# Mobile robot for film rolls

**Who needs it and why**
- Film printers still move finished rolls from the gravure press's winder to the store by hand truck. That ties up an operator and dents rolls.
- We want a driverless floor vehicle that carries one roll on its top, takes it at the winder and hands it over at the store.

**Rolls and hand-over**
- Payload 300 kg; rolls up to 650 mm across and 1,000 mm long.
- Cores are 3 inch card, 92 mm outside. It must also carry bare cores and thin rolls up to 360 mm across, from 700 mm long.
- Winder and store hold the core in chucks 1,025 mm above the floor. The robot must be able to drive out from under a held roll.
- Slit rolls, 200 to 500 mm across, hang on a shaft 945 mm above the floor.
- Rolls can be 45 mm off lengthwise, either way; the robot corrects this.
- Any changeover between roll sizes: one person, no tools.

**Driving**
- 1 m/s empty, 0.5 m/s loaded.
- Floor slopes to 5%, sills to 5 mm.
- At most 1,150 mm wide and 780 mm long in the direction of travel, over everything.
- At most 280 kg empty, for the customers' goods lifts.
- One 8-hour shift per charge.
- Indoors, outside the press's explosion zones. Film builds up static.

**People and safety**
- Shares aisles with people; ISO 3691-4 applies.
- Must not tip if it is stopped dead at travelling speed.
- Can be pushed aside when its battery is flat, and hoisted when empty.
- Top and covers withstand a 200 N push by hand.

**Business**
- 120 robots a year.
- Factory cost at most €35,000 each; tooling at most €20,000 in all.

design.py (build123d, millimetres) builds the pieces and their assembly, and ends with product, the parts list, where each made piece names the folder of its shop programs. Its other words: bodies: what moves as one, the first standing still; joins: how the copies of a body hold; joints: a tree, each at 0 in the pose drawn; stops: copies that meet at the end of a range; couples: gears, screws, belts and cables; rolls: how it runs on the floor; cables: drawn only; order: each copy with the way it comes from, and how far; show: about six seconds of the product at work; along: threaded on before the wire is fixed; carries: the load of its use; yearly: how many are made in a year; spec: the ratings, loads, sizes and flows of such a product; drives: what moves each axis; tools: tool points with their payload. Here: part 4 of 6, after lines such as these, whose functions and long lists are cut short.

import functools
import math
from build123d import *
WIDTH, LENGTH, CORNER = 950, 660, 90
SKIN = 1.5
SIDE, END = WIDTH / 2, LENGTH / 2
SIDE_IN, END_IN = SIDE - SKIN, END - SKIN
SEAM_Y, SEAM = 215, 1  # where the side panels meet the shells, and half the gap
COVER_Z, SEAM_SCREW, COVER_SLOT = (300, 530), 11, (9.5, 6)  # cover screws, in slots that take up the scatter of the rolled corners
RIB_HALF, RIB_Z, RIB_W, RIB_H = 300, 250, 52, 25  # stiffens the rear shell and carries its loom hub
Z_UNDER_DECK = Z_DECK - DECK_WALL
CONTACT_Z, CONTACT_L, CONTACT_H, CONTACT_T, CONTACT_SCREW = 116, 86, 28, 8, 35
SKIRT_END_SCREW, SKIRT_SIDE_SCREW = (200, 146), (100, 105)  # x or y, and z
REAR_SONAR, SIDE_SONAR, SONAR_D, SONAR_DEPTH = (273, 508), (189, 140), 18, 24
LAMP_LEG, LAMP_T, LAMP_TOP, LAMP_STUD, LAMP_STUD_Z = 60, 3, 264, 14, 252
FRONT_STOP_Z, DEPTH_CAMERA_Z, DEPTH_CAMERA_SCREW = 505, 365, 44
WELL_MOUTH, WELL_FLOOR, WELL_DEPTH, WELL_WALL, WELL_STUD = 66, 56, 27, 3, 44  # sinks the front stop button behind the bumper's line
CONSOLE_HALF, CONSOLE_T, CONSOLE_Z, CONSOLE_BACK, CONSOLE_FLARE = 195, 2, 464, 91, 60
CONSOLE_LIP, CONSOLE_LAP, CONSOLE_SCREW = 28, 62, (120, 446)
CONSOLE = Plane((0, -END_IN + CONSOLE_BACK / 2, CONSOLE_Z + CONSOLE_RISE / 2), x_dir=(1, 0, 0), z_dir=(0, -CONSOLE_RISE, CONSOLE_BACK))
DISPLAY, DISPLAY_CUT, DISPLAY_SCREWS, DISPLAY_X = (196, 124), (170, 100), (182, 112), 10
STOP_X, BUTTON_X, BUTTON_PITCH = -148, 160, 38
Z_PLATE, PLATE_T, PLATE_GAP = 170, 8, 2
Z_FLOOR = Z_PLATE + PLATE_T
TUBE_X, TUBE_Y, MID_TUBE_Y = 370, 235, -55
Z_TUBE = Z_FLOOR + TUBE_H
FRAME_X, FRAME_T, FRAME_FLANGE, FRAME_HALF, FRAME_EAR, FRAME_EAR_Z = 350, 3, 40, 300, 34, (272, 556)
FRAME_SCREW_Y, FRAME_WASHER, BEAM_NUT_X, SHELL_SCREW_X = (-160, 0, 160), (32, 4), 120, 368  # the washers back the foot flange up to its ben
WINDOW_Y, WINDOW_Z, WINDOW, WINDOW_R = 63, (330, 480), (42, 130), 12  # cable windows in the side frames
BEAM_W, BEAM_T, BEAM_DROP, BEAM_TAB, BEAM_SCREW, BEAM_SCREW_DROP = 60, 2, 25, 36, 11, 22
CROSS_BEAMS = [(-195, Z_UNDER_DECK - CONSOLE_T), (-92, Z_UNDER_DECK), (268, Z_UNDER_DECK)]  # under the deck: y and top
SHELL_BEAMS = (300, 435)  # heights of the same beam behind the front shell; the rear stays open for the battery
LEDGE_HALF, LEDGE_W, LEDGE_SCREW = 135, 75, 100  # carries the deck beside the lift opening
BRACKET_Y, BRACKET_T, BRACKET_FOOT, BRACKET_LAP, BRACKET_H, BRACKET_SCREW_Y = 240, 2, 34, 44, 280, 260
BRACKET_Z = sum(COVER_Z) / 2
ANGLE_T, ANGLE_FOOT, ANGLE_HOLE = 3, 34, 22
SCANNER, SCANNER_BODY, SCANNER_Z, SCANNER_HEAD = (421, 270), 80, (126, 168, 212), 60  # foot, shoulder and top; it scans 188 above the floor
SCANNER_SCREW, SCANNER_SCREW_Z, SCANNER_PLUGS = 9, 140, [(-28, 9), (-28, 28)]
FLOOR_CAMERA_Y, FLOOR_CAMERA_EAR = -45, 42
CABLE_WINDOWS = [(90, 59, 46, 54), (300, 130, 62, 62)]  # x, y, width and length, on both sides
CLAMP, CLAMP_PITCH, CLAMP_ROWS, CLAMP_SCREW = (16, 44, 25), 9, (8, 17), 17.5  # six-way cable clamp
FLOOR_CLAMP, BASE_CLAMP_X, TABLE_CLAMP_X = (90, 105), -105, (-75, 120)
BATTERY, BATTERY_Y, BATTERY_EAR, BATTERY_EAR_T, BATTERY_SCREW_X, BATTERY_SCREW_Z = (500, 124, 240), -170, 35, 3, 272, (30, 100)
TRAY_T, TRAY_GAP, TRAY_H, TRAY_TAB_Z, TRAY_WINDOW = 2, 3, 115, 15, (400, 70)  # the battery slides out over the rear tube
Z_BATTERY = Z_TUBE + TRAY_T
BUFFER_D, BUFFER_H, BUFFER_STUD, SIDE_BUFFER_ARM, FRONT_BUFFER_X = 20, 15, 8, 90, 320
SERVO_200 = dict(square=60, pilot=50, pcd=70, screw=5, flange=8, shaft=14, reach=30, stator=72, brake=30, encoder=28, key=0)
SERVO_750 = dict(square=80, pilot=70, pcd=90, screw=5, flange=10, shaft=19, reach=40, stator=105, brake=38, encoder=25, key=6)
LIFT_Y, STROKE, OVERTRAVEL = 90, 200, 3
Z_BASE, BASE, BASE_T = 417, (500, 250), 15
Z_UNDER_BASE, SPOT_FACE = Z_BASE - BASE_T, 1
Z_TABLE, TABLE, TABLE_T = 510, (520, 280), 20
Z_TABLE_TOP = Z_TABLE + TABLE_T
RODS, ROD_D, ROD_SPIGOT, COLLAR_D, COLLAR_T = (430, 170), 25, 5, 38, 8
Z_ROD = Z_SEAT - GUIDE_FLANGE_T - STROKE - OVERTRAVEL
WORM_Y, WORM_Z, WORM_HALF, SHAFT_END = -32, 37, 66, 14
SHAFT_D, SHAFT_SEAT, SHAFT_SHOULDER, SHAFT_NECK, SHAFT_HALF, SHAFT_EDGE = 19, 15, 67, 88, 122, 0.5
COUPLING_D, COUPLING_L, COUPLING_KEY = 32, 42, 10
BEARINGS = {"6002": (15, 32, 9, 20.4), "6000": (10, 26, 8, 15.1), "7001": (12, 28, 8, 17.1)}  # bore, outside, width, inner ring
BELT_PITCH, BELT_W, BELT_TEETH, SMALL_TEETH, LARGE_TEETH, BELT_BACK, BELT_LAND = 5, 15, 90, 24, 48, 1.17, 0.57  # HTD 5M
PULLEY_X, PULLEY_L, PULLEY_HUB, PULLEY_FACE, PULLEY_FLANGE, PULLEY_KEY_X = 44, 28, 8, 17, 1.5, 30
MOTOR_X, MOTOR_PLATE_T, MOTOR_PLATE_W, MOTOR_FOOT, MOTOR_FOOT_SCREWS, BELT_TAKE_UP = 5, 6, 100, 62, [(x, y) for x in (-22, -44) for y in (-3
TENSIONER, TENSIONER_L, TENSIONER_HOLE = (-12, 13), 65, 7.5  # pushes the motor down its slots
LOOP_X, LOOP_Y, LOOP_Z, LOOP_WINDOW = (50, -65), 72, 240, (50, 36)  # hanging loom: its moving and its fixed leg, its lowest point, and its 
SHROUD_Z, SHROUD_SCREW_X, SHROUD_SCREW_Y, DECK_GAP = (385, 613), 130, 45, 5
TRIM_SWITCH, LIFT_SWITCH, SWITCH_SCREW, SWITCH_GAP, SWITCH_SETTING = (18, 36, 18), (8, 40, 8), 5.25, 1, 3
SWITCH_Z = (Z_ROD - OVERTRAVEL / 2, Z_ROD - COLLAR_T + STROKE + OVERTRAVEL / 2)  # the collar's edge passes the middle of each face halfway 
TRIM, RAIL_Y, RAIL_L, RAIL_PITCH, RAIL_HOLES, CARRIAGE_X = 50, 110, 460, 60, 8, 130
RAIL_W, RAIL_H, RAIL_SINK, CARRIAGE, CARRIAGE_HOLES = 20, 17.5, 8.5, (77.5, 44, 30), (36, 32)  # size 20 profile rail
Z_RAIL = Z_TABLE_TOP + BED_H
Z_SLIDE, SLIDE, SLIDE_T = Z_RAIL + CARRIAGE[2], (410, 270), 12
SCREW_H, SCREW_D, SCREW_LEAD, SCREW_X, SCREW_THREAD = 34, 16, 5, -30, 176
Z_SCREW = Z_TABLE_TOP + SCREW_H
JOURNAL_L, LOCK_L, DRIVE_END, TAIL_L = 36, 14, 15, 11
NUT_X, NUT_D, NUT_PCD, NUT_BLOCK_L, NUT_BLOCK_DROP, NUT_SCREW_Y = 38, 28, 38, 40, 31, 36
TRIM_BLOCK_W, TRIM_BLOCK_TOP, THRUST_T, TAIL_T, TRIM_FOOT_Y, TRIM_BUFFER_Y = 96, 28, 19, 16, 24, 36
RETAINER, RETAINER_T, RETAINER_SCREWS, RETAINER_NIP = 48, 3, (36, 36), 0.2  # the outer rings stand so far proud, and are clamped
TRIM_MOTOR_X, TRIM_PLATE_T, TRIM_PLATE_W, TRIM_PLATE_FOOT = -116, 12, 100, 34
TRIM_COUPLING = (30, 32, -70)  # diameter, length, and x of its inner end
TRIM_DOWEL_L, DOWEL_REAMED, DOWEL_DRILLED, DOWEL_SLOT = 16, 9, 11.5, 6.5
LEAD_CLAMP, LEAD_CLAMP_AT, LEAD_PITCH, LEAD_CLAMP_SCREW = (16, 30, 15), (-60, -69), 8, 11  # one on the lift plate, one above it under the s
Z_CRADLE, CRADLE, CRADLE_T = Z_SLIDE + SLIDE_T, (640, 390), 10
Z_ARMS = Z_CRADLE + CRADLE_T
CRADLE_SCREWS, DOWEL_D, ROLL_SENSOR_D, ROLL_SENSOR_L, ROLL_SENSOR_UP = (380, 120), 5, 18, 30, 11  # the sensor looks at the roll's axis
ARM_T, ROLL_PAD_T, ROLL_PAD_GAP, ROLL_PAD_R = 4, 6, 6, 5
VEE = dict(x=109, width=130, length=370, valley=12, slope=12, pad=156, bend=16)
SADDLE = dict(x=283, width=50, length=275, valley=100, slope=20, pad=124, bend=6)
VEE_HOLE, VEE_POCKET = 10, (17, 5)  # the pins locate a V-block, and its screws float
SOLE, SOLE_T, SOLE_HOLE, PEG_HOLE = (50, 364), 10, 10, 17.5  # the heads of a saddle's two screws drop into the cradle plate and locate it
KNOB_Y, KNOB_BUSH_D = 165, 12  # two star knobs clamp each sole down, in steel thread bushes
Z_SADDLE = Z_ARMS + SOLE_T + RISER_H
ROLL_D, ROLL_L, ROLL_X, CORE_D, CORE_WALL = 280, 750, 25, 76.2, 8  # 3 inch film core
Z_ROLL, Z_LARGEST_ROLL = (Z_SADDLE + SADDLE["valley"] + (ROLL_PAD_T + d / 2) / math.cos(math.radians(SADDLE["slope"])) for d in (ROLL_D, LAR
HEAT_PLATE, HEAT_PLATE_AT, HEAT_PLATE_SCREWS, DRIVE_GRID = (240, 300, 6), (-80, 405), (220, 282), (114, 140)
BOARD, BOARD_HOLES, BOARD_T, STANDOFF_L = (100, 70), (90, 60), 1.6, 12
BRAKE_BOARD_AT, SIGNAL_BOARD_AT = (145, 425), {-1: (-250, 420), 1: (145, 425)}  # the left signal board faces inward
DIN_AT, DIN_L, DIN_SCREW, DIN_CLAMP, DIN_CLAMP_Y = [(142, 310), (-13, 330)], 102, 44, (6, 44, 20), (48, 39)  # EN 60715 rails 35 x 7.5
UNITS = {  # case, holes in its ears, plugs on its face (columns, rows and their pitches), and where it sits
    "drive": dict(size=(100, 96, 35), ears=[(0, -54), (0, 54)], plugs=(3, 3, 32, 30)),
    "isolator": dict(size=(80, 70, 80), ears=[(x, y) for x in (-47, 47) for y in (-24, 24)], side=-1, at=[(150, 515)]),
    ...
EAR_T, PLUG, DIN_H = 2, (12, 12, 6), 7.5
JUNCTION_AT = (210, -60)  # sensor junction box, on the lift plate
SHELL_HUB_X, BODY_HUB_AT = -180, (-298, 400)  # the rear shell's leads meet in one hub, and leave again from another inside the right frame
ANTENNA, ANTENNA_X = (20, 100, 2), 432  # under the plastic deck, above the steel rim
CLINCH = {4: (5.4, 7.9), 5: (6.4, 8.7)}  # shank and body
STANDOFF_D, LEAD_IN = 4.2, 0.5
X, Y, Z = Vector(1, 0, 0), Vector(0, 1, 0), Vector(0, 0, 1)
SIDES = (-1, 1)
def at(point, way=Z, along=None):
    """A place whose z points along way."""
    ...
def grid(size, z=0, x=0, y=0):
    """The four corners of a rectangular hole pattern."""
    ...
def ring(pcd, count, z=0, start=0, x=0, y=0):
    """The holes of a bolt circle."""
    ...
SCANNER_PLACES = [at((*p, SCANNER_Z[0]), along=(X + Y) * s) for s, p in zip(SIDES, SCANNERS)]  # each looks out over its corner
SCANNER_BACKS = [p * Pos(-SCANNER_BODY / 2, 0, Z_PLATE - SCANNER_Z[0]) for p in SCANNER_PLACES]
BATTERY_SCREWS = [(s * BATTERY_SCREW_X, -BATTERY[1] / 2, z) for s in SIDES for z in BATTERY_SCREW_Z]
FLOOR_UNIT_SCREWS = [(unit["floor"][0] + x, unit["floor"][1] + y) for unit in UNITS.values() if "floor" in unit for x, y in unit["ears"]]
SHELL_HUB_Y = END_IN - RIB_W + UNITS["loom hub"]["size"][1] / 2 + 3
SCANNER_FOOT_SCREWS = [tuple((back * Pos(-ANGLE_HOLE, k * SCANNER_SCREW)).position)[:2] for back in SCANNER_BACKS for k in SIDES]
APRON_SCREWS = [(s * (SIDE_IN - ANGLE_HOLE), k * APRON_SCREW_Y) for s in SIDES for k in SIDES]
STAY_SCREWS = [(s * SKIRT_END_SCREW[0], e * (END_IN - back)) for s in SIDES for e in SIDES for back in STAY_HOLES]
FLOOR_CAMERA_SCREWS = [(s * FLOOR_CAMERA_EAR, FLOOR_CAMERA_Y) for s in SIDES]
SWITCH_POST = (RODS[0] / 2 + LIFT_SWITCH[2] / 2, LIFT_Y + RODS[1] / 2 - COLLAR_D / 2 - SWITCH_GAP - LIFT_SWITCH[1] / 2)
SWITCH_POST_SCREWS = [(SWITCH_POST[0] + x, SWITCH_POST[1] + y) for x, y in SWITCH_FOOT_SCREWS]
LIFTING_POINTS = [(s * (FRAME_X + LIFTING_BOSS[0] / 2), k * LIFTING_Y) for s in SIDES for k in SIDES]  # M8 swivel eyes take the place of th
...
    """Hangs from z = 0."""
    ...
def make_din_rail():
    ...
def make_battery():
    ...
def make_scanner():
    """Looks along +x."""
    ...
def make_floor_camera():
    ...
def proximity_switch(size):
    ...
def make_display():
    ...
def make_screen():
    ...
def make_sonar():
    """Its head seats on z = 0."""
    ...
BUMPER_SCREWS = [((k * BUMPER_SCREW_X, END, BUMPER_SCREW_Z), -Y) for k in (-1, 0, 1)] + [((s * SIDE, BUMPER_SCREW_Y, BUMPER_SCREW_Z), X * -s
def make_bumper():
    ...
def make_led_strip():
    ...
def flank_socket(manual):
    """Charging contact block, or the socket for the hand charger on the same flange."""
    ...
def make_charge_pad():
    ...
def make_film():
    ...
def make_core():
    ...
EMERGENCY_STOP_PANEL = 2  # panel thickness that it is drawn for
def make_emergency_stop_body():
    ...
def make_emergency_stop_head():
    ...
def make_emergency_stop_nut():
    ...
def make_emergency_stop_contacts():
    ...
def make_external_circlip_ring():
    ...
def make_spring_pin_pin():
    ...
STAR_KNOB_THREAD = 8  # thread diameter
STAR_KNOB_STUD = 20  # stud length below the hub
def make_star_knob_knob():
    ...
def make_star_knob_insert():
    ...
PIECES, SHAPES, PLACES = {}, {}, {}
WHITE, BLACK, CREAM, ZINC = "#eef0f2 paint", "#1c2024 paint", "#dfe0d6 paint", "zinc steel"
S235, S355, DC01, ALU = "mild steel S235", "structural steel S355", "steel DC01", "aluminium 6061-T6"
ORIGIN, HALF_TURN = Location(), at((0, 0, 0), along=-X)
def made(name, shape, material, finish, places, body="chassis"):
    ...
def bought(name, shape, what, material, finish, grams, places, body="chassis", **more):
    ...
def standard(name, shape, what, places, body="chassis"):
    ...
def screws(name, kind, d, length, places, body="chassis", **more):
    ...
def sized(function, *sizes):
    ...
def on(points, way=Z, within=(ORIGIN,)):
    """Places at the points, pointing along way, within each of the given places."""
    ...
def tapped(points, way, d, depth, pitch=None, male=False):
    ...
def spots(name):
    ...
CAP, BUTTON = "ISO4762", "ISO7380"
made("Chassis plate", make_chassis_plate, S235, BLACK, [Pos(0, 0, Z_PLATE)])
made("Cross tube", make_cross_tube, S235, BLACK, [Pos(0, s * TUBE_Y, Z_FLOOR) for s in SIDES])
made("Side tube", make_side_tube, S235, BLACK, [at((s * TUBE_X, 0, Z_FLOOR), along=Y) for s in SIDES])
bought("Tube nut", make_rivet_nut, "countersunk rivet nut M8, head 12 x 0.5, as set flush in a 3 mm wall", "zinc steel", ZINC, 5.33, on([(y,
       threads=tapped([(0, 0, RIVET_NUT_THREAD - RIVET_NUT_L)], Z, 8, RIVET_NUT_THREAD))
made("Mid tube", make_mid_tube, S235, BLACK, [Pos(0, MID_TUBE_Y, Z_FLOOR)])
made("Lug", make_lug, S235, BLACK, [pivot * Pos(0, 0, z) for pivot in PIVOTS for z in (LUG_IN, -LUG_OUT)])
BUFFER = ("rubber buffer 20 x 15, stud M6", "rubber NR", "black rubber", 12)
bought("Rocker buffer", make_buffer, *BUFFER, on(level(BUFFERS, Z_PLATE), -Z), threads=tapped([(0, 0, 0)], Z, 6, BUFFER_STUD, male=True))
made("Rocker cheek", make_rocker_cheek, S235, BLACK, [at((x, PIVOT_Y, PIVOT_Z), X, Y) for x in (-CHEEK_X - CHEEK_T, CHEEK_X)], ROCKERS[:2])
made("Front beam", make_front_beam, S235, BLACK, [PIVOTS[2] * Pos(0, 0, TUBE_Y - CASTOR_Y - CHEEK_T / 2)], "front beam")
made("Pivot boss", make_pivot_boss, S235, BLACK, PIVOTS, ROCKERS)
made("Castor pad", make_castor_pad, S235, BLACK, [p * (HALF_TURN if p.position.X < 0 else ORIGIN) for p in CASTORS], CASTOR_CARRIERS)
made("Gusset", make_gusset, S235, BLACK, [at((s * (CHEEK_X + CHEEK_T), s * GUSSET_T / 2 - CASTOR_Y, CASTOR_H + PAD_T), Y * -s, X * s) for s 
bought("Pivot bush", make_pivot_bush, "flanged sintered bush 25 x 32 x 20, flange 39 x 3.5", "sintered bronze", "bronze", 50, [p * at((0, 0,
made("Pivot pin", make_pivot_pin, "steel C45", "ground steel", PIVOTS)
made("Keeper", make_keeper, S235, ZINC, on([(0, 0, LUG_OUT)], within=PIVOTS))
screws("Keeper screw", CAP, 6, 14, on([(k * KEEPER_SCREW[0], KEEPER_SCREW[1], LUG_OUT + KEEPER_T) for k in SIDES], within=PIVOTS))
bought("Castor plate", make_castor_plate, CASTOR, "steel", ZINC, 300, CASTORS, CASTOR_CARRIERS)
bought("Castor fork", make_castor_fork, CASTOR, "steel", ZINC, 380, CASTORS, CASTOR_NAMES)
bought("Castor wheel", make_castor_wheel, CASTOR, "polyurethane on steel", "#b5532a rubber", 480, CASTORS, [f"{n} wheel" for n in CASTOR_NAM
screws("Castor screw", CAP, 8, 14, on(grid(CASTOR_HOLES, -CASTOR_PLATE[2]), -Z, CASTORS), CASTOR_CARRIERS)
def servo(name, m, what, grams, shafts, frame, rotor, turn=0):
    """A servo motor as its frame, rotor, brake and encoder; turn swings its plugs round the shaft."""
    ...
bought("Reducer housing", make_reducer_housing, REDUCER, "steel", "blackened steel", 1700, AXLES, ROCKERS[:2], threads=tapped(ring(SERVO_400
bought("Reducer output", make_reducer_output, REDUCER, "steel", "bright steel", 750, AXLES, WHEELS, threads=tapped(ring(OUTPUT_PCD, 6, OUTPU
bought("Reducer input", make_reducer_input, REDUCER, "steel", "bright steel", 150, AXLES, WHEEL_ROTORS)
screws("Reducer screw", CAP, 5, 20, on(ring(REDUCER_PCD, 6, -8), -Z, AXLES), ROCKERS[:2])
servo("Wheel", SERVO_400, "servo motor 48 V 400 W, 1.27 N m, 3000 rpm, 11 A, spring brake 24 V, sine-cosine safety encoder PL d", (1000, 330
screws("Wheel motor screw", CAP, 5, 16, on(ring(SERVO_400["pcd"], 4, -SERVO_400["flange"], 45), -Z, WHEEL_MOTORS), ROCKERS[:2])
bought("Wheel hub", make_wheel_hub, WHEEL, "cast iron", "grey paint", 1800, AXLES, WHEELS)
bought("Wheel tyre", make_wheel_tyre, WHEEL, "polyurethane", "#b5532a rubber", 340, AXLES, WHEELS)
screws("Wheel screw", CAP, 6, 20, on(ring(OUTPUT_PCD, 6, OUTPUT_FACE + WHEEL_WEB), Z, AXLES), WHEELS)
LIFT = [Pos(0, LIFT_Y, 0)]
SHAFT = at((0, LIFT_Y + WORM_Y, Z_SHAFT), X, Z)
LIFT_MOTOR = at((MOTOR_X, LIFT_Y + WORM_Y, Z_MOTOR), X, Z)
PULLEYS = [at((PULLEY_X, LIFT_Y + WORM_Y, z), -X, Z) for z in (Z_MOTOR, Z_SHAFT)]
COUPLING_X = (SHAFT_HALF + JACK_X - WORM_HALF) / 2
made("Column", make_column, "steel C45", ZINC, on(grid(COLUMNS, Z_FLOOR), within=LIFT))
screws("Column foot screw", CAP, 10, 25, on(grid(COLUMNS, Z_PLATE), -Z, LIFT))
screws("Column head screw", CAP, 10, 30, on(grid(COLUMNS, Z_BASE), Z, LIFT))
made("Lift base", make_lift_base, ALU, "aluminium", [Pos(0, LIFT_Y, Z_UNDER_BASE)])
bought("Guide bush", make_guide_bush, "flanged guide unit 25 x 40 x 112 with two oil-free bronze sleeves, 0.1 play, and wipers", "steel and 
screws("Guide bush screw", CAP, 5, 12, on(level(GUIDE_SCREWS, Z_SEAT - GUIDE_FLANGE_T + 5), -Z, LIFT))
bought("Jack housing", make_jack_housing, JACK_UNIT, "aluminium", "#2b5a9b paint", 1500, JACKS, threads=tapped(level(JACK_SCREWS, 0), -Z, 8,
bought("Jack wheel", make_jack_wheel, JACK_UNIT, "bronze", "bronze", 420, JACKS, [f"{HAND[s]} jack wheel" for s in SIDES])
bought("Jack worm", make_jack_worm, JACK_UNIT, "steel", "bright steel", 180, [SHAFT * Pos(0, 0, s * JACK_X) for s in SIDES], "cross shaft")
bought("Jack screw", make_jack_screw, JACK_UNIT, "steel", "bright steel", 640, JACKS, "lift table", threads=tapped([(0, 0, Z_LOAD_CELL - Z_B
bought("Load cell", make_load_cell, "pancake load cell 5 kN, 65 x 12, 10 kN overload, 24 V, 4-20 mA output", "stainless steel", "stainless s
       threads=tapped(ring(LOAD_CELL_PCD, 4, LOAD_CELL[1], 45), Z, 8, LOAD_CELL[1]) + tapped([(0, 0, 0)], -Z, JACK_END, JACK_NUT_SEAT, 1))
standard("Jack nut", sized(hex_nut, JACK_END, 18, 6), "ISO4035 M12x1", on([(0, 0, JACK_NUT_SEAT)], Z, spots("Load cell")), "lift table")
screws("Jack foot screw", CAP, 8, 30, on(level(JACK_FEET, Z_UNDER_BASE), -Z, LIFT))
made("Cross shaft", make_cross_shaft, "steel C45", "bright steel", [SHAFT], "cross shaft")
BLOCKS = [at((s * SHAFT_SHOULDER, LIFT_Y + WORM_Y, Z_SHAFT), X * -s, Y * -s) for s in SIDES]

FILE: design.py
made("Bearing block", make_bearing_block, ALU, "aluminium", BLOCKS)
screws("Bearing block screw", CAP, 6, 25, on(level(BLOCK_FEET, Z_UNDER_BASE), -Z, LIFT))
standard("Shaft bearing inner", sized(inner_ring, "6002"), "BEARING 6002", on([(0, 0, 0)], -Z, BLOCKS), "cross shaft")
standard("Shaft bearing outer", sized(outer_ring, "6002"), "BEARING 6002", on([(0, 0, 0)], -Z, BLOCKS))

# The worms have no key: each is turned until its jack's load cell bears on the lift plate, and is then clamped.
# To change the belt, the half shells and four screws free the cross shaft, while the jacks hold the raised table.
bought("Jack coupling", sized(coupling, COUPLING_D, COUPLING_L, SHAFT_END, SHAFT_END, 5), "jaw coupling 32 x 42 with clamp hubs in half shells, bores 14, one with keyway, 12 N m", "aluminium", "aluminium", 85, [SHAFT * at((0, 0, s * (COUPLING_X - COUPLING_L / 2)), Z * s, X) for s in SIDES], "cross shaft")
bought("Coupling key", sized(parallel_key, 5, 16, SHAFT_END / 2), "parallel key DIN6885 A 5 x 5 x 16", "steel C45", "bright steel", 3, [SHAFT * Pos(0, 0, s * (SHAFT_HALF - COUPLING_KEY)) for s in SIDES], "cross shaft")
bought("Pulley key", sized(parallel_key, 6, 20, SHAFT_D / 2), "parallel key DIN6885 A 6 x 6 x 20", "steel C45", "bright steel", 5, [LIFT_MOTOR * Pos(0, 0, PULLEY_KEY_X - MOTOR_X - 2), SHAFT * Pos(0, 0, PULLEY_KEY_X)], ["lift rotor", "cross shaft"])
for label, shape, teeth, hub, grams, place, body in (("Small", make_small_pulley, SMALL_TEETH, 32, 50, PULLEYS[0], "lift rotor"), ("Large", make_large_pulley, LARGE_TEETH, 40, 250, PULLEYS[1], "cross shaft")):
    bought(f"{label} pulley", shape, f"timing pulley HTD 5M, {teeth} teeth, 15 mm belt, bore 19, keyway", "aluminium", "aluminium", grams, [place], body, threads=tapped([(0, hub / 2, PULLEY_HUB / 2)], Y, 5, (hub - SHAFT_D) / 2))
screws("Pulley set screw", "ISO4026", 5, 6, on([(0, SHAFT_D / 2 + 6, PULLEY_HUB / 2)], Y, PULLEYS), ["lift rotor", "cross shaft"])
bought("Belt", make_belt, "timing belt HTD 5M, 15 wide, endless, 450 long, 90 teeth", "rubber", "black rubber", 23, [PULLEYS[0] * Pos(0, 0, PULLEY_HUB + PULLEY_FLANGE + PULLEY_FACE / 2)])
made("Motor bracket", make_motor_bracket, S235, ZINC, [Pos(LIFT_MOTOR.position)])
screws("Motor bracket screw", CAP, 6, 25, on(level(MOTOR_FEET, Z_BASE), Z, LIFT))
servo("Lift", SERVO_750, "servo motor 48 V 750 W, 2.39 N m, 3000 rpm, 19 A, spring brake 24 V, multi-turn absolute safety encoder PL d", (2000, 700, 750), [LIFT_MOTOR], "chassis", "lift rotor", 90)
screws("Lift motor screw", CAP, 5, 25, on(ring(SERVO_750["pcd"], 4, -SERVO_750["flange"], 45), -Z, [LIFT_MOTOR]))
standard("Lift motor washer", sized(sleeve, 10, 5.3, 0, 1), "ISO7089 M5", on(ring(SERVO_750["pcd"], 4, MOTOR_PLATE_T, 45), Z, [LIFT_MOTOR]))
standard("Lift motor nut", sized(lock_nut, 5, 8, 4.7, 6.2), "ISO7040 M5", on([(0, 0, 1)], Z, spots("Lift motor washer")))
TENSIONERS = on(level([TENSIONER], 0, y=LIFT_Y + WORM_Y))
standard("Tension screw", sized(hex_bolt, 6, 10, 4, TENSIONER_L), f"ISO4017 M6x{TENSIONER_L}", on([(0, 0, Z_MOTOR + SERVO_750["square"] / 2 + TENSIONER_L)], Z, TENSIONERS))
standard("Tension nut", sized(hex_nut, 6, 10, 5.2), "ISO4032 M6", on([(0, 0, Z_BASE)], Z, TENSIONERS))
made("Switch post", make_switch_post, S235, ZINC, [Pos(*SWITCH_POST, Z_FLOOR)])
screws("Switch post screw", CAP, 6, 10, on(level(SWITCH_POST_SCREWS, Z_FLOOR + ANGLE_T)))
bought("Lift switch", sized(proximity_switch, LIFT_SWITCH), "inductive proximity switch 8 x 8 x 40, flush, 24 V PNP, 2 mm", "brass", "nickel", 12, [at((*SWITCH_POST, z), -X, Z) for z in SWITCH_Z])
screws("Lift switch screw", CAP, 3, 12, on([(0, k * SWITCH_SCREW, LIFT_SWITCH[2]) for k in SIDES], Z, spots("Lift switch")))

# lift table with the trim drive
TRIM_AXIS = at((0, LIFT_Y, Z_SCREW), X, Y)
TRIM_MOTOR = at((TRIM_MOTOR_X, LIFT_Y, Z_SCREW), X, -Z)
THRUST, TAIL = TRIM_AXIS * Pos(0, 0, SCREW_X), at((TAIL_X, LIFT_Y, Z_SCREW), -X, -Y)
made("Lift plate", make_lift_plate, ALU, "aluminium", [Pos(0, LIFT_Y, Z_TABLE)], "lift table")
made("Guide rod", make_guide_rod, "hardened shaft steel", "ground steel", on(grid(RODS, Z_ROD), within=LIFT), "lift table")
screws("Rod head screw", CAP, 10, 30, on(grid(RODS, Z_TABLE_TOP), Z, LIFT), "lift table")
made("Rod collar", make_rod_collar, "steel C45", ZINC, on(grid(RODS, Z_ROD), -Z, LIFT), "lift table")
screws("Collar screw", CAP, 10, 25, on(grid(RODS, Z_ROD - COLLAR_T), -Z, LIFT), "lift table")
screws("Jack head screw", CAP, 8, 20, on(level(JACK_HEADS, Z_TABLE_TOP - 8.5), Z, LIFT), "lift table")
standard("Trim dowel", sized(pin, DOWEL_D, TRIM_DOWEL_L), f"ISO2338 {DOWEL_D}x{TRIM_DOWEL_L}", on(level(TRIM_DOWELS, Z_TABLE_TOP - TRIM_DOWEL_L / 2), Z, LIFT), "lift table")
made("Rail bed", make_rail_bed, ALU, "aluminium", [at((0, LIFT_Y + s * RAIL_Y, Z_TABLE_TOP), along=X * s) for s in SIDES], "lift table")
screws("Rail bed screw", CAP, 8, 35, on(level(BED_FEET, Z_TABLE), -Z, LIFT), "lift table")
PROFILE_RAIL = "profile rail 20, 460 long, with two standard carriages, 17.8 kN"
bought("Rail", make_rail, PROFILE_RAIL, "bearing steel", "ground steel", 1020, on([(0, s * RAIL_Y, Z_RAIL) for s in SIDES], within=LIFT), "lift table")
screws("Rail screw", CAP, 5, 20, on([(x, 0, RAIL_H - RAIL_SINK) for x in RAIL_SCREW_X], Z, spots("Rail")), "lift table")
bought("Carriage", make_carriage, PROFILE_RAIL, "bearing steel", "ground steel", 300, on(grid((2 * CARRIAGE_X, 2 * RAIL_Y), Z_RAIL), within=LIFT), "cradle", threads=tapped(grid(CARRIAGE_HOLES, CARRIAGE[2]), Z, 5, 6.5))
made("Thrust block", make_thrust_block, ALU, "aluminium", [THRUST], "lift table")
made("Tail block", make_tail_block, ALU, "aluminium", [TAIL], "lift table")
made("Trim motor plate", make_trim_motor_plate, ALU, "aluminium", [at(TRIM_MOTOR.position, -X, -Y)], "lift table")
screws("Trim block screw", CAP, 6, 30, on(level(TRIM_FEET, Z_TABLE), -Z, LIFT), "lift table")
bought("Trim buffer", make_buffer, *BUFFER, on([(TRIM_BUFFER_Y, 0, 0)], Z, [THRUST, TAIL]), "lift table", threads=tapped([(0, 0, 0)], Z, 6, BUFFER_STUD, male=True))
BALL_SCREW = "ball screw and nut 16 x 5, thread 179 long, 13.5 kN"
bought("Ball screw", make_ball_screw, BALL_SCREW, "bearing steel", "bright steel", 310, [TRIM_AXIS], "trim screw", threads=tapped([(0, 0, SCREW_SHOULDER - JOURNAL_L + LOCK_L)], Z, 12, LOCK_L, 1, True))
bought("Ball nut", make_ball_nut, BALL_SCREW, "bearing steel", "grey steel", 220, [TRIM_AXIS * Pos(0, 0, NUT_X)], "cradle")
THRUST_PAIR = on([(0, 0, SCREW_SHOULDER - k * BEARINGS["7001"][2]) for k in (1, 2)], within=[TRIM_AXIS])
ANGULAR = "angular contact ball bearing 7001, 12 x 28 x 8, matched pair"
bought("Thrust bearing inner", sized(inner_ring, "7001"), ANGULAR, "bearing steel", "bright steel", 7, THRUST_PAIR, "trim screw")
bought("Thrust bearing outer", sized(outer_ring, "7001"), ANGULAR, "bearing steel", "bright steel", 15, THRUST_PAIR, "lift table")
made("Bearing retainer", make_bearing_retainer, S235, ZINC, on([(0, 0, -THRUST_T - RETAINER_NIP)], -Z, [THRUST]), "lift table")
screws("Retainer screw", CAP, 4, 12, on(grid(RETAINER_SCREWS, RETAINER_T), Z, spots("Bearing retainer")), "lift table")
made("Bearing spacer", make_bearing_spacer, "steel C45", "bright steel", on([(0, 0, -THRUST_T - RETAINER_NIP)], -Z, [THRUST]), "trim screw")
bought("Bearing lock nut", sized(hex_nut, 12, 19, LOCK_L - 2), "precision lock nut M12 x 1 with set screw", "steel", "blackened steel", 18, on([(0, 0, SCREW_SHOULDER - JOURNAL_L + 1)], within=[TRIM_AXIS]), "trim screw", threads=tapped([(0, 0, 0)], -Z, 12, LOCK_L - 2, 1))
standard("Tail bearing inner", sized(inner_ring, "6000"), "BEARING 6000", [TRIM_AXIS * Pos(0, 0, TAIL_X)], "trim screw")
standard("Tail bearing outer", sized(outer_ring, "6000"), "BEARING 6000", [TRIM_AXIS * Pos(0, 0, TAIL_X)], "lift table")
bought("Circlip", make_external_circlip_ring, "shaft circlip DIN 471 10 x 1, groove 9.6 x 1.1", "spring steel", "blackened spring steel", 0.427, [TRIM_AXIS * Pos(0, 0, TAIL_X + 8.05)], "trim screw")
bought("Trim coupling", sized(coupling, *TRIM_COUPLING[:2], 10, SERVO_200["shaft"]), "clamp coupling 30 x 32, bores 10 and 14, 4 N m", "aluminium", "aluminium", 50, on([(0, 0, TRIM_COUPLING[2])], -Z, [TRIM_AXIS]), "trim screw")
servo("Trim", SERVO_200, "servo motor 48 V 200 W, 0.64 N m, 3000 rpm, 6 A, spring brake 24 V, multi-turn absolute encoder", (720, 260, 330), [TRIM_MOTOR], "lift table", "trim screw")
screws("Trim motor screw", CAP, 5, 20, on(ring(SERVO_200["pcd"], 4, -SERVO_200["flange"], 45), -Z, [TRIM_MOTOR]), "lift table")
bought("Trim switch", sized(proximity_switch, TRIM_SWITCH), "inductive proximity switch 18 x 18 x 36, 24 V PNP, 4 mm on steel and aluminium alike", "PBT", "#e8a020 plastic", 20, on(level(TRIM_SWITCHES, Z_TABLE_TOP), within=LIFT), "lift table")
screws("Trim switch screw", CAP, 3, 25, on([(0, k * SWITCH_SCREW, TRIM_SWITCH[2]) for k in SIDES], Z, spots("Trim switch")), "lift table")
bought("Junction box", sized(unit, "junction"), "sensor junction box 24 V, 3 inputs, RS-485, and three safety signals passed straight through", "PBT", "black plastic", 75, on([(*JUNCTION_AT, Z_TABLE_TOP)], within=LIFT), "lift table")
screws("Junction screw", CAP, 4, 12, on(level(UNITS["junction"]["ears"], EAR_T), Z, spots("Junction box")), "lift table")
CLAMPS = [at((s * FLOOR_CLAMP[0], FLOOR_CLAMP[1], Z_PLATE), -Z, Y) for s in SIDES] + [at((BASE_CLAMP_X, LIFT_Y + LOOP_Y, Z_UNDER_BASE), -Z, X)] + [Pos(x, LIFT_Y + LOOP_Y, Z_TABLE_TOP) for x in TABLE_CLAMP_X]
CLAMP_CARRIERS = ["chassis"] * 3 + ["lift table"] * 2
bought("Cable clamp", make_cable_clamp, "strain relief block for six cables of 4 to 7 mm", "PA6", "black plastic", 15, CLAMPS, CLAMP_CARRIERS)
screws("Cable clamp screw", CAP, 4, 35, on([(0, k * CLAMP_SCREW, CLAMP[2]) for k in SIDES], Z, CLAMPS), CLAMP_CARRIERS)
made("Shroud", make_shroud, DC01, BLACK, [LIFT[0] * HALF_TURN, LIFT[0]], "lift table")
Z_SHROUD_SCREW = Z_TABLE + TABLE_T / 2
screws("Shroud screw", BUTTON, 5, 12, [p * q for p in spots("Shroud") for s in SIDES for q in (at((s * SHROUD_SCREW_X, TABLE[1] / 2 + SKIN, Z_SHROUD_SCREW), Y), at((s * (TABLE[0] / 2 + SKIN), SHROUD_SCREW_Y, Z_SHROUD_SCREW), X * s))], "lift table")

# slide and cradle
made("Nut block", make_nut_block, ALU, "aluminium", [at((NUT_X, LIFT_Y, Z_SCREW), -X, Y)], "cradle")
screws("Ball nut screw", BUTTON, 5, 20, on(ring(NUT_PCD, 4, 10, 45), Z, spots("Nut block")), "cradle")
made("Slide plate", make_slide_plate, ALU, "#1c2024 metal", [Pos(0, LIFT_Y, Z_SLIDE)], "cradle")
screws("Carriage screw", CAP, 5, 12, on(level(CARRIAGE_SCREWS, Z_CRADLE - 5.5), Z, LIFT), "cradle")
screws("Nut block screw", CAP, 6, 16, on([(NUT_MIDDLE, k * NUT_SCREW_Y, Z_CRADLE - 6.5) for k in SIDES], Z, LIFT), "cradle")
LEAD_CLAMPS = [LIFT[0] * at((*LEAD_CLAMP_AT, z), way, X) for z, way in ((Z_TABLE_TOP, Z), (Z_SLIDE, -Z))]
bought("Lead clamp", make_lead_clamp, "strain relief block for two cables of 4 mm", "PA6", "black plastic", 7, LEAD_CLAMPS, ["lift table", "cradle"])
screws("Lead clamp screw", CAP, 4, 25, on([(0, k * LEAD_CLAMP_SCREW, LEAD_CLAMP[2]) for k in SIDES], Z, LEAD_CLAMPS), ["lift table", "cradle"])
made("Cradle plate", make_cradle_plate, ALU, BLACK, [Pos(0, LIFT_Y, Z_CRADLE)], "cradle")
bought("Cradle edge", make_cradle_edge, "safety edge 15 x 10, made up as a ring, self-adhesive, monitored contact", "rubber EPDM", "black rubber", 260, spots("Cradle plate"), "cradle")
screws("Cradle screw", CAP, 8, 20, on(grid(CRADLE_SCREWS, Z_ARMS), Z, LIFT), "cradle", finish="blackened steel")
SPRING_PIN = (make_spring_pin_pin, "slotted spring pin ISO 8752 5 x 20, heavy duty, 17.54 kN", "spring steel", "oiled spring steel", 1.82)
bought("Cradle dowel", *SPRING_PIN, on(level(CRADLE_DOWELS, Z_SLIDE), -Z, LIFT), "cradle")
bought("Vee dowel", *SPRING_PIN, on(level(VEE_FEET, Z_CRADLE), -Z, LIFT), "cradle")
for label, arm, z, top, cheek, pad in (("Vee", VEE, Z_ARMS, make_vee_top, make_vee_cheek, make_vee_pad), ("Saddle", SADDLE, Z_SADDLE, make_saddle_top, make_saddle_cheek, make_saddle_pad)):
    arms = [Pos(s * arm["x"], LIFT_Y, z) for s in SIDES]
    made(f"{label} top", top, S355, CREAM, arms, "cradle")
    made(f"{label} cheek", cheek, S235, CREAM, [p * at((x, 0, 0), X, Y) for p in arms for x in (-arm["width"] / 2, arm["width"] / 2 - ARM_T)], "cradle")
    made(f"{label} pad", pad, "rubber NBR", "#dcdccd rubber", [p * Pos(0, 0, arm["valley"]) * Rot(k * arm["slope"], 0, 0) * Pos(0, k * (ROLL_PAD_GAP + arm["pad"] / 2), 0) for p in arms for k in SIDES], "cradle")
made("Vee foot", make_vee_foot, S235, CREAM, on(level(VEE_FEET, Z_ARMS), within=LIFT), "cradle")
screws("Vee screw", BUTTON, 8, 16, on(level(VEE_SCREWS, Z_CRADLE + VEE_POCKET[1]), -Z, LIFT), "cradle")
made("Saddle foot", make_saddle_foot, S235, CREAM, spots("Saddle top"), "cradle")
made("Riser", make_riser, ALU, "#1c2024 metal", on(level(RISERS, Z_ARMS + SOLE_T), within=LIFT), "cradle")
made("Saddle sole", make_saddle_sole, ALU, "#1c2024 metal", on([(s * SADDLE["x"], 0, Z_ARMS) for s in SIDES], within=LIFT), "cradle")
screws("Saddle screw", CAP, 10, 60, on(level(RISERS, Z_ARMS), -Z, LIFT), "cradle")
bought("Knob bush", sized(sleeve, KNOB_BUSH_D, STAR_KNOB_THREAD, 0, CRADLE_T), "solid thread bush M8 in M12, 10 long, with locking adhesive", "steel", "blackened steel", 4, on(level(KNOBS, Z_CRADLE), within=LIFT), "cradle",
       threads=tapped([(0, 0, CRADLE_T)], Z, KNOB_BUSH_D, CRADLE_T, male=True) + tapped([(0, 0, CRADLE_T)], Z, STAR_KNOB_THREAD, CRADLE_T))
STAR_KNOB = "star knob 40, M8x20 stud, DIN 6336"
bought("Star knob", make_star_knob_knob, STAR_KNOB, "pa6, glass-filled", "black plastic", 16.5, on(level(KNOBS, Z_ARMS + SOLE_T), within=LIFT), "cradle")
bought("Knob stud", make_star_knob_insert, STAR_KNOB, "zinc steel", ZINC, 13.6, spots("Star knob"), "cradle", threads=tapped([(0, 0, 0)], Z, STAR_KNOB_THREAD, STAR_KNOB_STUD, male=True))
BARREL_NUT = (sized(hex_nut, SONAR_D, 24, 4), "panel nut M18 x 1", "brass", "nickel", 6)
BARREL_NUT_THREAD = tapped([(0, 0, 0)], -Z, SONAR_D, 4, 1)
bought("Roll sensor", sized(pin, ROLL_SENSOR_D, ROLL_SENSOR_L), "photoelectric sensor M18, short, diffuse, 24 V PNP, 400 mm", "brass", "black plastic", 30, on([(0, 0, Z_ARMS + ROLL_SENSOR_UP - ROLL_SENSOR_L)], within=LIFT), "cradle",
       threads=tapped([(0, 0, 0)], -Z, ROLL_SENSOR_D, ROLL_SENSOR_L, 1, True))
bought("Roll sensor nut", *BARREL_NUT, on([(0, 0, Z_CRADLE)], -Z, LIFT) + on([(0, 0, Z_ARMS)], Z, LIFT), "cradle", threads=BARREL_NUT_THREAD)
ROLL = [at((ROLL_X - ROLL_L / 2, LIFT_Y, Z_ROLL), X)]
bought("Film roll", make_film, "roll of BOPP film 280 x 750 on a 3 inch core", "PP", "#f3f3ea plastic", 37500, ROLL, "cradle", prop=True)
bought("Roll core", make_core, "roll of BOPP film 280 x 750 on a 3 inch core", "card", "#8a7a4e card", 1100, ROLL, "cradle", prop=True)

# under the chassis plate
made("Scanner bracket", make_scanner_bracket, S235, ZINC, SCANNER_BACKS)
screws("Scanner bracket screw", CAP, 6, 10, on(level(SCANNER_FOOT_SCREWS, Z_PLATE - ANGLE_T), -Z))
bought("Scanner", make_scanner, "safety laser scanner, IEC 61496 type 3, PL d, 275 degrees, 3 m, 80 x 80 x 86, 24 V 6 W, OSSD pair, warning output, field-select inputs and Ethernet", "aluminium and PC", "black plastic", 600, SCANNER_PLACES,
       threads=tapped([(-SCANNER_BODY / 2, k * SCANNER_SCREW, SCANNER_SCREW_Z - SCANNER_Z[0]) for k in SIDES], -X, 4, 7))
screws("Scanner screw", CAP, 4, 8, on([(-ANGLE_T, k * SCANNER_SCREW, SCANNER_SCREW_Z - Z_PLATE) for k in SIDES], -X, spots("Scanner bracket")))
bought("Floor camera", make_floor_camera, "floor code camera with ring light, 24 V 5 W", "aluminium", "black paint", 220, [at((0, FLOOR_CAMERA_Y, Z_PLATE), -Z, -X)])
screws("Floor camera screw", CAP, 5, 10, on(level(FLOOR_CAMERA_SCREWS, Z_PLATE - 3), -Z))
made("Skirt stay", make_skirt_stay, S235, BLACK, [at((s * SKIRT_END_SCREW[0], e * END_IN, Z_PLATE), along=Y * e) for e in SIDES for s in SIDES])
made("Apron", make_apron, S235, BLACK, [at((s * SIDE_IN, 0, Z_PLATE), along=X * s) for s in SIDES])
screws("Hanger screw", CAP, 6, 10, on(level(STAY_SCREWS + APRON_SCREWS, Z_PLATE - ANGLE_T), -Z))
CLINCH_M5 = (sized(clinch_nut, 5), "CLINCH M5")
standard("Stay nut", *CLINCH_M5, on([(-ANGLE_T, 0, SKIRT_END_SCREW[1] - Z_PLATE)], -X, spots("Skirt stay")))
standard("Apron nut", *CLINCH_M5, on([(-ANGLE_T, k * SKIRT_SIDE_SCREW[0], SKIRT_SIDE_SCREW[1] - Z_PLATE) for k in SIDES], -X, spots("Apron")))
FLANKS = [at((s * SIDE_IN, 0, CONTACT_Z), X * s, Y * s) for s in SIDES]
FLANK_THREADS = tapped([(k * CONTACT_SCREW, 0, 0) for k in SIDES], -Z, 4, 6.5)
CHARGE_BLOCK = "charging contact block 60 V 50 A, two pads, brass inserts"
bought("Hand charge socket", sized(flank_socket, True), "charging socket 60 V 50 A, two shrouded poles and four pilot contacts, brass inserts", "PA6", "black plastic", 70, FLANKS[:1], threads=FLANK_THREADS)
bought("Charge block", sized(flank_socket, False), CHARGE_BLOCK, "PA6", "black plastic", 60, FLANKS[1:], threads=FLANK_THREADS)
bought("Charge pad", make_charge_pad, CHARGE_BLOCK, "copper", "#5a4a40 metal", 10, on([(k * 16, 0, 0) for k in SIDES], Z, FLANKS[1:]))
screws("Socket screw", CAP, 4, 8, on([(k * CONTACT_SCREW, 0, -ANGLE_T) for k in SIDES], -Z, FLANKS))

# battery and frames
bought("Battery", make_battery, "lithium iron phosphate battery 48 V 40 Ah, 80 A, with a management board that a charger's voltage wakes, protection, thermistor, switch input and fuse 80 A, rack case with two handles", "steel case", "#2f4f7f paint", 22000, [Pos(0, BATTERY_Y, Z_BATTERY)])
made("Battery tray", make_battery_tray, DC01, BLACK, spots("Battery"))
standard("Tray nut", *CLINCH_M5, on([Vector(p) + Y * (BATTERY_EAR_T + TRAY_T) for p in BATTERY_SCREWS], Y, spots("Battery")))
standard("Battery washer", sized(sleeve, 10, 5.3, 0, 1), "ISO7089 M5", on(BATTERY_SCREWS, -Y, spots("Battery")))
screws("Battery screw", CAP, 5, 12, on([(0, 0, 1)], Z, spots("Battery washer")))
FLOOR_UNITS = {
    "Brake resistor": ("braking resistor 6.8 ohm 100 W, aluminium case", "aluminium", "aluminium", 170),
    "Precharge resistor": ("precharge resistor 22 ohm 50 W, aluminium case", "aluminium", "aluminium", 35),
    "Release battery": ("buffer battery 24 V 1.2 Ah, NiMH, with its charger, thermistor and fuse 2 A", "ABS", "dark grey plastic", 650),
}
for label, data in FLOOR_UNITS.items():
    bought(label, sized(unit, label.lower()), *data, [Pos(*UNITS[label.lower()]["floor"], Z_FLOOR)])
screws("Floor unit screw", CAP, 4, 8, on(level(FLOOR_UNIT_SCREWS, Z_FLOOR + EAR_T)))
FRAMES = [at((s * FRAME_X, 0, 0), along=X * s) for s in SIDES]
made("Left frame", make_left_frame, S355, BLACK, FRAMES[:1])
made("Right frame", make_right_frame, S355, BLACK, FRAMES[1:])
bought("Frame washer", sized(sleeve, FRAME_WASHER[0], 8.4, 0, FRAME_WASHER[1]), "extra-large heavy washer M8, 32 x 4, hardened", "steel C45", "blackened steel", 23.5, on([(TUBE_X - FRAME_X, y, Z_TUBE + FRAME_T) for y in FRAME_SCREW_Y], Z, FRAMES))
screws("Frame screw", CAP, 8, 20, on([(0, 0, FRAME_WASHER[1])], Z, spots("Frame washer")))
standard("Frame nut", *CLINCH_M5, [p * q for p in FRAMES for e in SIDES for q in on([(SHELL_SCREW_X - FRAME_X, e * (END_IN - FRAME_T), z) for z in COVER_Z], Y * -e)])
made("Lifting boss", make_lifting_boss, S235, BLACK, on(level(LIFTING_POINTS, Z_UNDER_DECK - FRAME_T)))
made("Cross beam", make_cross_beam, DC01, BLACK, [Pos(0, y, top) for y, top in CROSS_BEAMS] + [at((0, END_IN, z), Y, X) for z in SHELL_BEAMS])
BEAM_TABS = [(s, k * BEAM_SCREW, -BEAM_SCREW_DROP) for s in SIDES for k in SIDES]
standard("Beam nut", *CLINCH_M5, [p * q for p in spots("Cross beam") for q in (*on([(s * BEAM_NUT_X, 0, -BEAM_T) for s in SIDES], -Z), *[at((s * (FRAME_X - FRAME_T - BEAM_T), y, z), X * -s) for s, y, z in BEAM_TABS])])
screws("Beam screw", CAP, 5, 10, [p * at((s * FRAME_X, y, z), X * s) for p in spots("Cross beam") for s, y, z in BEAM_TABS])
made("Deck ledge", make_deck_ledge, S235, BLACK, [p * Pos(-FRAME_T, s * LIFT_Y, Z_UNDER_DECK) for s, p in zip(SIDES, FRAMES)])
standard("Ledge nut", *CLINCH_M5, on([(-ANGLE_T, k * LEDGE_SCREW, -BEAM_SCREW_DROP) for k in SIDES], -X, spots("Deck ledge")))
screws("Ledge screw", CAP, 5, 10, on([(FRAME_T, k * LEDGE_SCREW, -BEAM_SCREW_DROP) for k in SIDES], X, spots("Deck ledge")))
made("Shell bracket", make_shell_bracket, DC01, BLACK, [at((s * FRAME_X, k * BRACKET_Y, BRACKET_Z), Z * s * k, X * s) for s in SIDES for k in SIDES])
standard("Bracket nut", *CLINCH_M5, on([(SIDE_IN - FRAME_X - BRACKET_T, SEAM_Y + k * SEAM_SCREW - BRACKET_Y, z - BRACKET_Z) for k in SIDES for z in COVER_Z], -X, spots("Shell bracket")))
screws("Bracket screw", CAP, 5, 8, on([(BRACKET_T, BRACKET_SCREW_Y - BRACKET_Y, z - BRACKET_Z) for z in COVER_Z], X, spots("Shell bracket")))


def wall(side, y, z, out=0):
    """A place on the outer face of a side frame, y upward."""
    return at((side * (FRAME_X + out), y, z), X * side, Y * side)


WEB_NUTS = {d: [(s, point) for s in SIDES for point in frame_holes(s)[0][d]] for d in CLINCH}
for size, label in ((4, "Unit nut"), (5, "Web nut")):
    standard(label, sized(clinch_nut, size), f"CLINCH M{size}", [at((s * (FRAME_X - FRAME_T), y, z), X * -s) for s, (y, z) in WEB_NUTS[size]])

GROMMETS = {  # window, plate thickness, grams, places and body
    "Window grommet": (WINDOW, FRAME_T, 5, [wall(s, WINDOW_Y, z, -FRAME_T) for s in SIDES for z in WINDOW_Z], "chassis"),
    **{label: ((w, l), PLATE_T, 5, [Pos(s * x, y, Z_PLATE) for s in SIDES], "chassis") for label, (x, y, w, l) in zip(("Inner grommet", "Outer grommet"), CABLE_WINDOWS)},
    "Base grommet": (LOOP_WINDOW, BASE_T, 4, [Pos(LOOP_X[0], LIFT_Y + LOOP_Y, Z_UNDER_BASE)], "chassis"),
    "Table grommet": (LOOP_WINDOW, TABLE_T, 5, [Pos(LOOP_X[0], LIFT_Y + LOOP_Y, Z_TABLE)], "lift table"),
}
for label, (size, thick, grams, places, carrier) in GROMMETS.items():
    bought(label, sized(grommet, size, thick), f"grommet strip for a {thick} mm plate, cut to length", "rubber EPDM", "black rubber", grams, places, carrier)
made("Heat plate", make_heat_plate, ALU, "aluminium", [wall(-1, *HEAT_PLATE_AT)])
screws("Heat plate screw", CAP, 5, 12, on(grid(HEAT_PLATE_SCREWS, HEAT_PLATE[2]), Z, spots("Heat plate")))
bought("Servo drive", sized(unit, "drive"), "servo drive 48 V, 20 A, 60 A peak, CANopen, safe torque off on two channels, brake chopper, encoder loop-through", "aluminium", "black paint", 420, on(grid(DRIVE_GRID, HEAT_PLATE[2]), Z, spots("Heat plate")))
screws("Drive screw", CAP, 4, 8, on(level(UNITS["drive"]["ears"], EAR_T), Z, spots("Servo drive")))
WALL_UNITS = {
    "Contactor": ("DC contactor 48 V 100 A, coil 24 V, with mirror contact", "PBT", "black plastic", 330),
    "Fuse": ("main fuse 60 A 58 V in its holder", "PBT", "dark grey plastic", 80),
    "Controller": ("vehicle controller 24 V 30 W with inertial sensor, 2 CAN, RS-485, Ethernet, USB and eight 24 V inputs and outputs", "aluminium", "dark grey paint", 1300),
    "Converter": ("DC converter 48 V to 24 V, 200 W", "aluminium", "aluminium", 520),
    "Router": ("WLAN router 24 V 5 W, five ports, two antenna sockets", "aluminium", "blue paint", 240),
}
for label, data in WALL_UNITS.items():
    bought(label, sized(unit, label.lower()), *data, [wall(UNITS[label.lower()]["side"], y, z) for y, z in UNITS[label.lower()]["at"]])
ISOLATOR = "battery isolator 80 V DC 100 A, four poles, base mounted, handle lockable at OFF, with an auxiliary contact closed at OFF"
bought("Isolator", make_isolator, ISOLATOR, "PA6", "yellow plastic", 520, [wall(-1, *p) for p in UNITS["isolator"]["at"]])
bought("Isolator handle", make_isolator_handle, ISOLATOR, "PA6", "#a8281e plastic", 25, spots("Isolator"), "isolator handle")
screws("Unit screw", CAP, 4, 8, [p for label in (*WALL_UNITS, "Isolator") for p in on(level(UNITS[label.lower()]["ears"], EAR_T), Z, spots(label))])
bought("Antenna", make_antenna, "flat WLAN antenna 100 x 20, self-adhesive, with plug", "ABS", "black plastic", 8, [at((s * ANTENNA_X, 0, Z_UNDER_DECK), -Z, X) for s in SIDES])
bought("Equipment rail", make_din_rail, f"equipment rail EN 60715 35 x 7.5, {DIN_L} long", "steel", ZINC, 34, [wall(1, *p) for p in DIN_AT])
screws("Equipment rail screw", BUTTON, 4, 8, on([(k * DIN_SCREW, 0, 1) for k in SIDES], Z, spots("Equipment rail")))
RAIL_UNITS = {
    "Safety relay": ("programmable safety relay PL e, 24 V 8 W, 24 inputs, 16 outputs 2 A, two safe 4-20 mA inputs, safe speed, stop ramp, direction and position from three encoders, rail clip", "PA6", "yellow plastic", 520),
    "Breaker": ("DC circuit breaker 10 A, two poles, rail clip", "PA6", "light grey plastic", 220),
    "Charge relay": ("DC relay 60 V 40 A with fuse 35 A, coil 24 V with suppressor, rail clip", "PA6", "light grey plastic", 120),
}
for label, data in RAIL_UNITS.items():
    bought(label, sized(unit, label.lower()), *data, on([(y, 0, DIN_H) for y in UNITS[label.lower()]["along"]], Z, [spots("Equipment rail")[UNITS[label.lower()]["rail"]]]))
bought("Busbar", make_busbar, "insulated comb busbar, two poles, 80 A, two taps and a feed terminal", "copper in PC-ABS", "light grey plastic", 30, [spots("Equipment rail")[1] * Pos(0, plugs("breaker")[-1][1], DIN_H + UNITS["breaker"]["size"][2])])
bought("End clamp", make_end_clamp, "end clamp for rail EN 60715, 6 wide, rail clip", "PA6", "light grey plastic", 5, [rail * Pos(k * y, 0, DIN_H) for rail, y in zip(spots("Equipment rail"), DIN_CLAMP_Y) for k in SIDES])
made("Brake board", make_brake_board, "FR4", "green", [wall(-1, *BRAKE_BOARD_AT, STANDOFF_L - FRAME_T)])
made("Signal board", make_signal_board, "FR4", "green", [at((STANDOFF_L - FRAME_X, *SIGNAL_BOARD_AT[-1]), X, Y), wall(1, *SIGNAL_BOARD_AT[1], STANDOFF_L - FRAME_T)])
BOARDS = spots("Brake board") + spots("Signal board")
standard("Standoff", sized(sleeve, STANDOFF_D, 3, 0, STANDOFF_L), "STANDOFF M3x12", on(grid(BOARD_HOLES, -STANDOFF_L), Z, BOARDS))
screws("Board screw", "ISO7045", 3, 6, on(grid(BOARD_HOLES, BOARD_T), Z, BOARDS))

# covers
ENDS = [HALF_TURN, ORIGIN]
PANELS = [at((s * SIDE_IN, 0, 0), X * s, Y * s) for s in SIDES]
made("Skirt", make_skirt, DC01, WHITE, ENDS)
bought("Bumper", make_bumper, "safety edge 45 x 15 on an aluminium carrier, bent to the skirt, two-channel contact", "EPDM on aluminium", "black rubber", 1100, ENDS, threads=[t for p, way in BUMPER_SCREWS for t in tapped([p], way, 5, 8)])
screws("Bumper screw", BUTTON, 5, 8, [end * at(Vector(p) + way * SKIN, way) for end in ENDS for p, way in BUMPER_SCREWS])
screws("Skirt screw", BUTTON, 5, 8, [end * q for end in ENDS for s in SIDES for q in (at((s * SKIRT_END_SCREW[0], END, SKIRT_END_SCREW[1]), Y), at((s * SIDE, *SKIRT_SIDE_SCREW), X * s))], finish=WHITE)
made("Rear shell", make_rear_shell, DC01, WHITE, ENDS[:1])
made("Shell rib", make_shell_rib, DC01, WHITE, [HALF_TURN * Pos(0, 0, RIB_Z)])
made("Front shell", make_front_shell, DC01, WHITE, ENDS[1:])
screws("Shell screw", BUTTON, 5, 8, [end * q for end in ENDS for s in SIDES for z in COVER_Z for q in (at((s * SHELL_SCREW_X, END, z), Y), at((s * SIDE, SEAM_Y + SEAM_SCREW, z), X * s))], finish=WHITE)
screws("Shell beam screw", BUTTON, 5, 8, on([(s * BEAM_NUT_X, END, z) for z in SHELL_BEAMS for s in SIDES], Y), finish=WHITE)
made("Left panel", make_left_panel, DC01, WHITE, PANELS[:1])
made("Right panel", make_right_panel, DC01, WHITE, PANELS[1:])
screws("Panel screw", BUTTON, 5, 8, on([(k * (SEAM_Y - SEAM_SCREW), z, SKIN) for k in SIDES for z in COVER_Z], Z, PANELS), finish=WHITE)
CORNERS = [end * at((s * (SIDE - CORNER), END - CORNER, 0), along=X if s > 0 else Y) for end in ENDS for s in SIDES]
made("Lamp lens", make_lamp_lens, "acrylic", "#fbffe0 plastic", CORNERS)
bought("LED strip", make_led_strip, "LED strip 24 V 4 W, amber and green, self-adhesive", "silicone", "#eaff90 plastic", 12, CORNERS)
LAMP_STUDS = [((-LAMP_STUD, CORNER, LAMP_STUD_Z), -Y), ((CORNER, -LAMP_STUD, LAMP_STUD_Z), -X)]
standard("Lamp stud", sized(pin, 4, 10), "STUD M4x10", [c * at(p, way) for c in CORNERS for p, way in LAMP_STUDS])
PIECES["Lamp stud"]["finish"] = WHITE
LOCK_NUT_M4 = (sized(lock_nut, 4, 7, 3.2, 5), "ISO10511 M4")
standard("Lamp nut", *LOCK_NUT_M4, on([(0, 0, SKIN + LAMP_T)], Z, spots("Lamp stud")))
HUBS = [Pos(SHELL_HUB_X, -SHELL_HUB_Y, RIB_Z + SKIN), at((FRAME_X - FRAME_T, *BODY_HUB_AT), -X, Z)]
bought("Loom hub", sized(unit, "loom hub"), "passive distribution box, keyed sockets wired to one 40-pole trunk socket with screened pairs", "PBT", "black plastic", 130, HUBS)
standard("Hub stud", sized(pin, 4, 12), "STUD M4x12", [p for hub, t in zip(HUBS, (SKIN, FRAME_T)) for p in on(level(UNITS["loom hub"]["ears"], -t), Z, [hub])])
standard("Hub nut", *LOCK_NUT_M4, on(level(UNITS["loom hub"]["ears"], EAR_T), Z, HUBS))
SONARS = on([(s * REAR_SONAR[0], -END, REAR_SONAR[1]) for s in SIDES], -Y) + on([(SIDE, *SIDE_SONAR)], X, ENDS)
bought("Sonar", make_sonar, "ultrasonic sensor M18, 24 V PNP, 2 m", "PBT", "dark grey plastic", 25, SONARS, threads=tapped([(0, 0, 0)], Z, SONAR_D, 22, 1, True))
bought("Sonar nut", *BARREL_NUT, on([(0, 0, -SKIN)], -Z, SONARS), threads=BARREL_NUT_THREAD)
made("Console", make_console, "aluminium 5052-H32", BLACK, [ORIGIN])
standard("Console nut", sized(clinch_nut, 4), "CLINCH M4", on([(s * CONSOLE_SCREW[0], CONSOLE_T - END_IN, CONSOLE_SCREW[1]) for s in SIDES], Y))
screws("Console screw", BUTTON, 4, 8, on([(s * CONSOLE_SCREW[0], -END, CONSOLE_SCREW[1]) for s in SIDES], -Y), finish=WHITE)
FACE = [CONSOLE.location]
TOUCH_PANEL = "touch display 7 inch, 24 V 8 W, Ethernet"
bought("Display", make_display, TOUCH_PANEL, "aluminium", "#b9bcc2 paint", 560, on([(DISPLAY_X, 0, 0)], Z, FACE), threads=tapped(grid(DISPLAY_SCREWS), -Z, 3, 5))
bought("Screen", make_screen, TOUCH_PANEL, "glass", "#e4e6f6 plastic", 40, spots("Display"))

screws("Display screw", CAP, 3, 6, on(grid(DISPLAY_SCREWS, -CONSOLE_T), -Z, spots("Display")))
made("Stop well", make_stop_well, "PA12", "yellow paint", [at((0, END_IN, FRONT_STOP_Z), Y, X)])
standard("Well stud", sized(pin, 4, 10), "STUD M4x10", on([(s * WELL_STUD, END, FRONT_STOP_Z) for s in SIDES], -Y))
PIECES["Well stud"]["finish"] = WHITE
standard("Well nut", *LOCK_NUT_M4, on([(0, 0, SKIN + WELL_WALL)], Z, spots("Well stud")))
STOPS = on([(STOP_X, 0, 0)], Z, FACE) + on([(0, END - WELL_DEPTH, FRONT_STOP_Z)], Y)
STOP_NAMES = ["rear stop button", "front stop button"]
STOP_BUTTON = "emergency stop button 22 mm, 30 mm head, twist release, 2 NC"
bought("Stop body", make_emergency_stop_body, STOP_BUTTON, "pa6", "black plastic", 14, STOPS, threads=tapped([(0, 0, -0.5)], Z, 22, 12.5, 1.5, True))
bought("Stop head", make_emergency_stop_head, STOP_BUTTON, "pa6", "#a8281e plastic", 9, STOPS, STOP_NAMES)
bought("Stop nut", make_emergency_stop_nut, STOP_BUTTON, "pa6", "grey plastic", 4, [p * Pos(0, 0, EMERGENCY_STOP_PANEL - t) for p, t in zip(STOPS, (CONSOLE_T, WELL_WALL))], threads=tapped([(0, 0, -2)], Z, 22, 6, 1.5))
bought("Stop contacts", make_emergency_stop_contacts, STOP_BUTTON, "pa6", "grey plastic", 28, STOPS)
PUSH_BUTTON = "panel push button 19 mm, momentary, flush, 5 A"
PUSH_BUTTONS = on([(BUTTON_X, k * BUTTON_PITCH, 0) for k in (-1, 0, 1)], Z, FACE)
BUTTON_NAMES = ["power button", "reset button", "brake release button"]
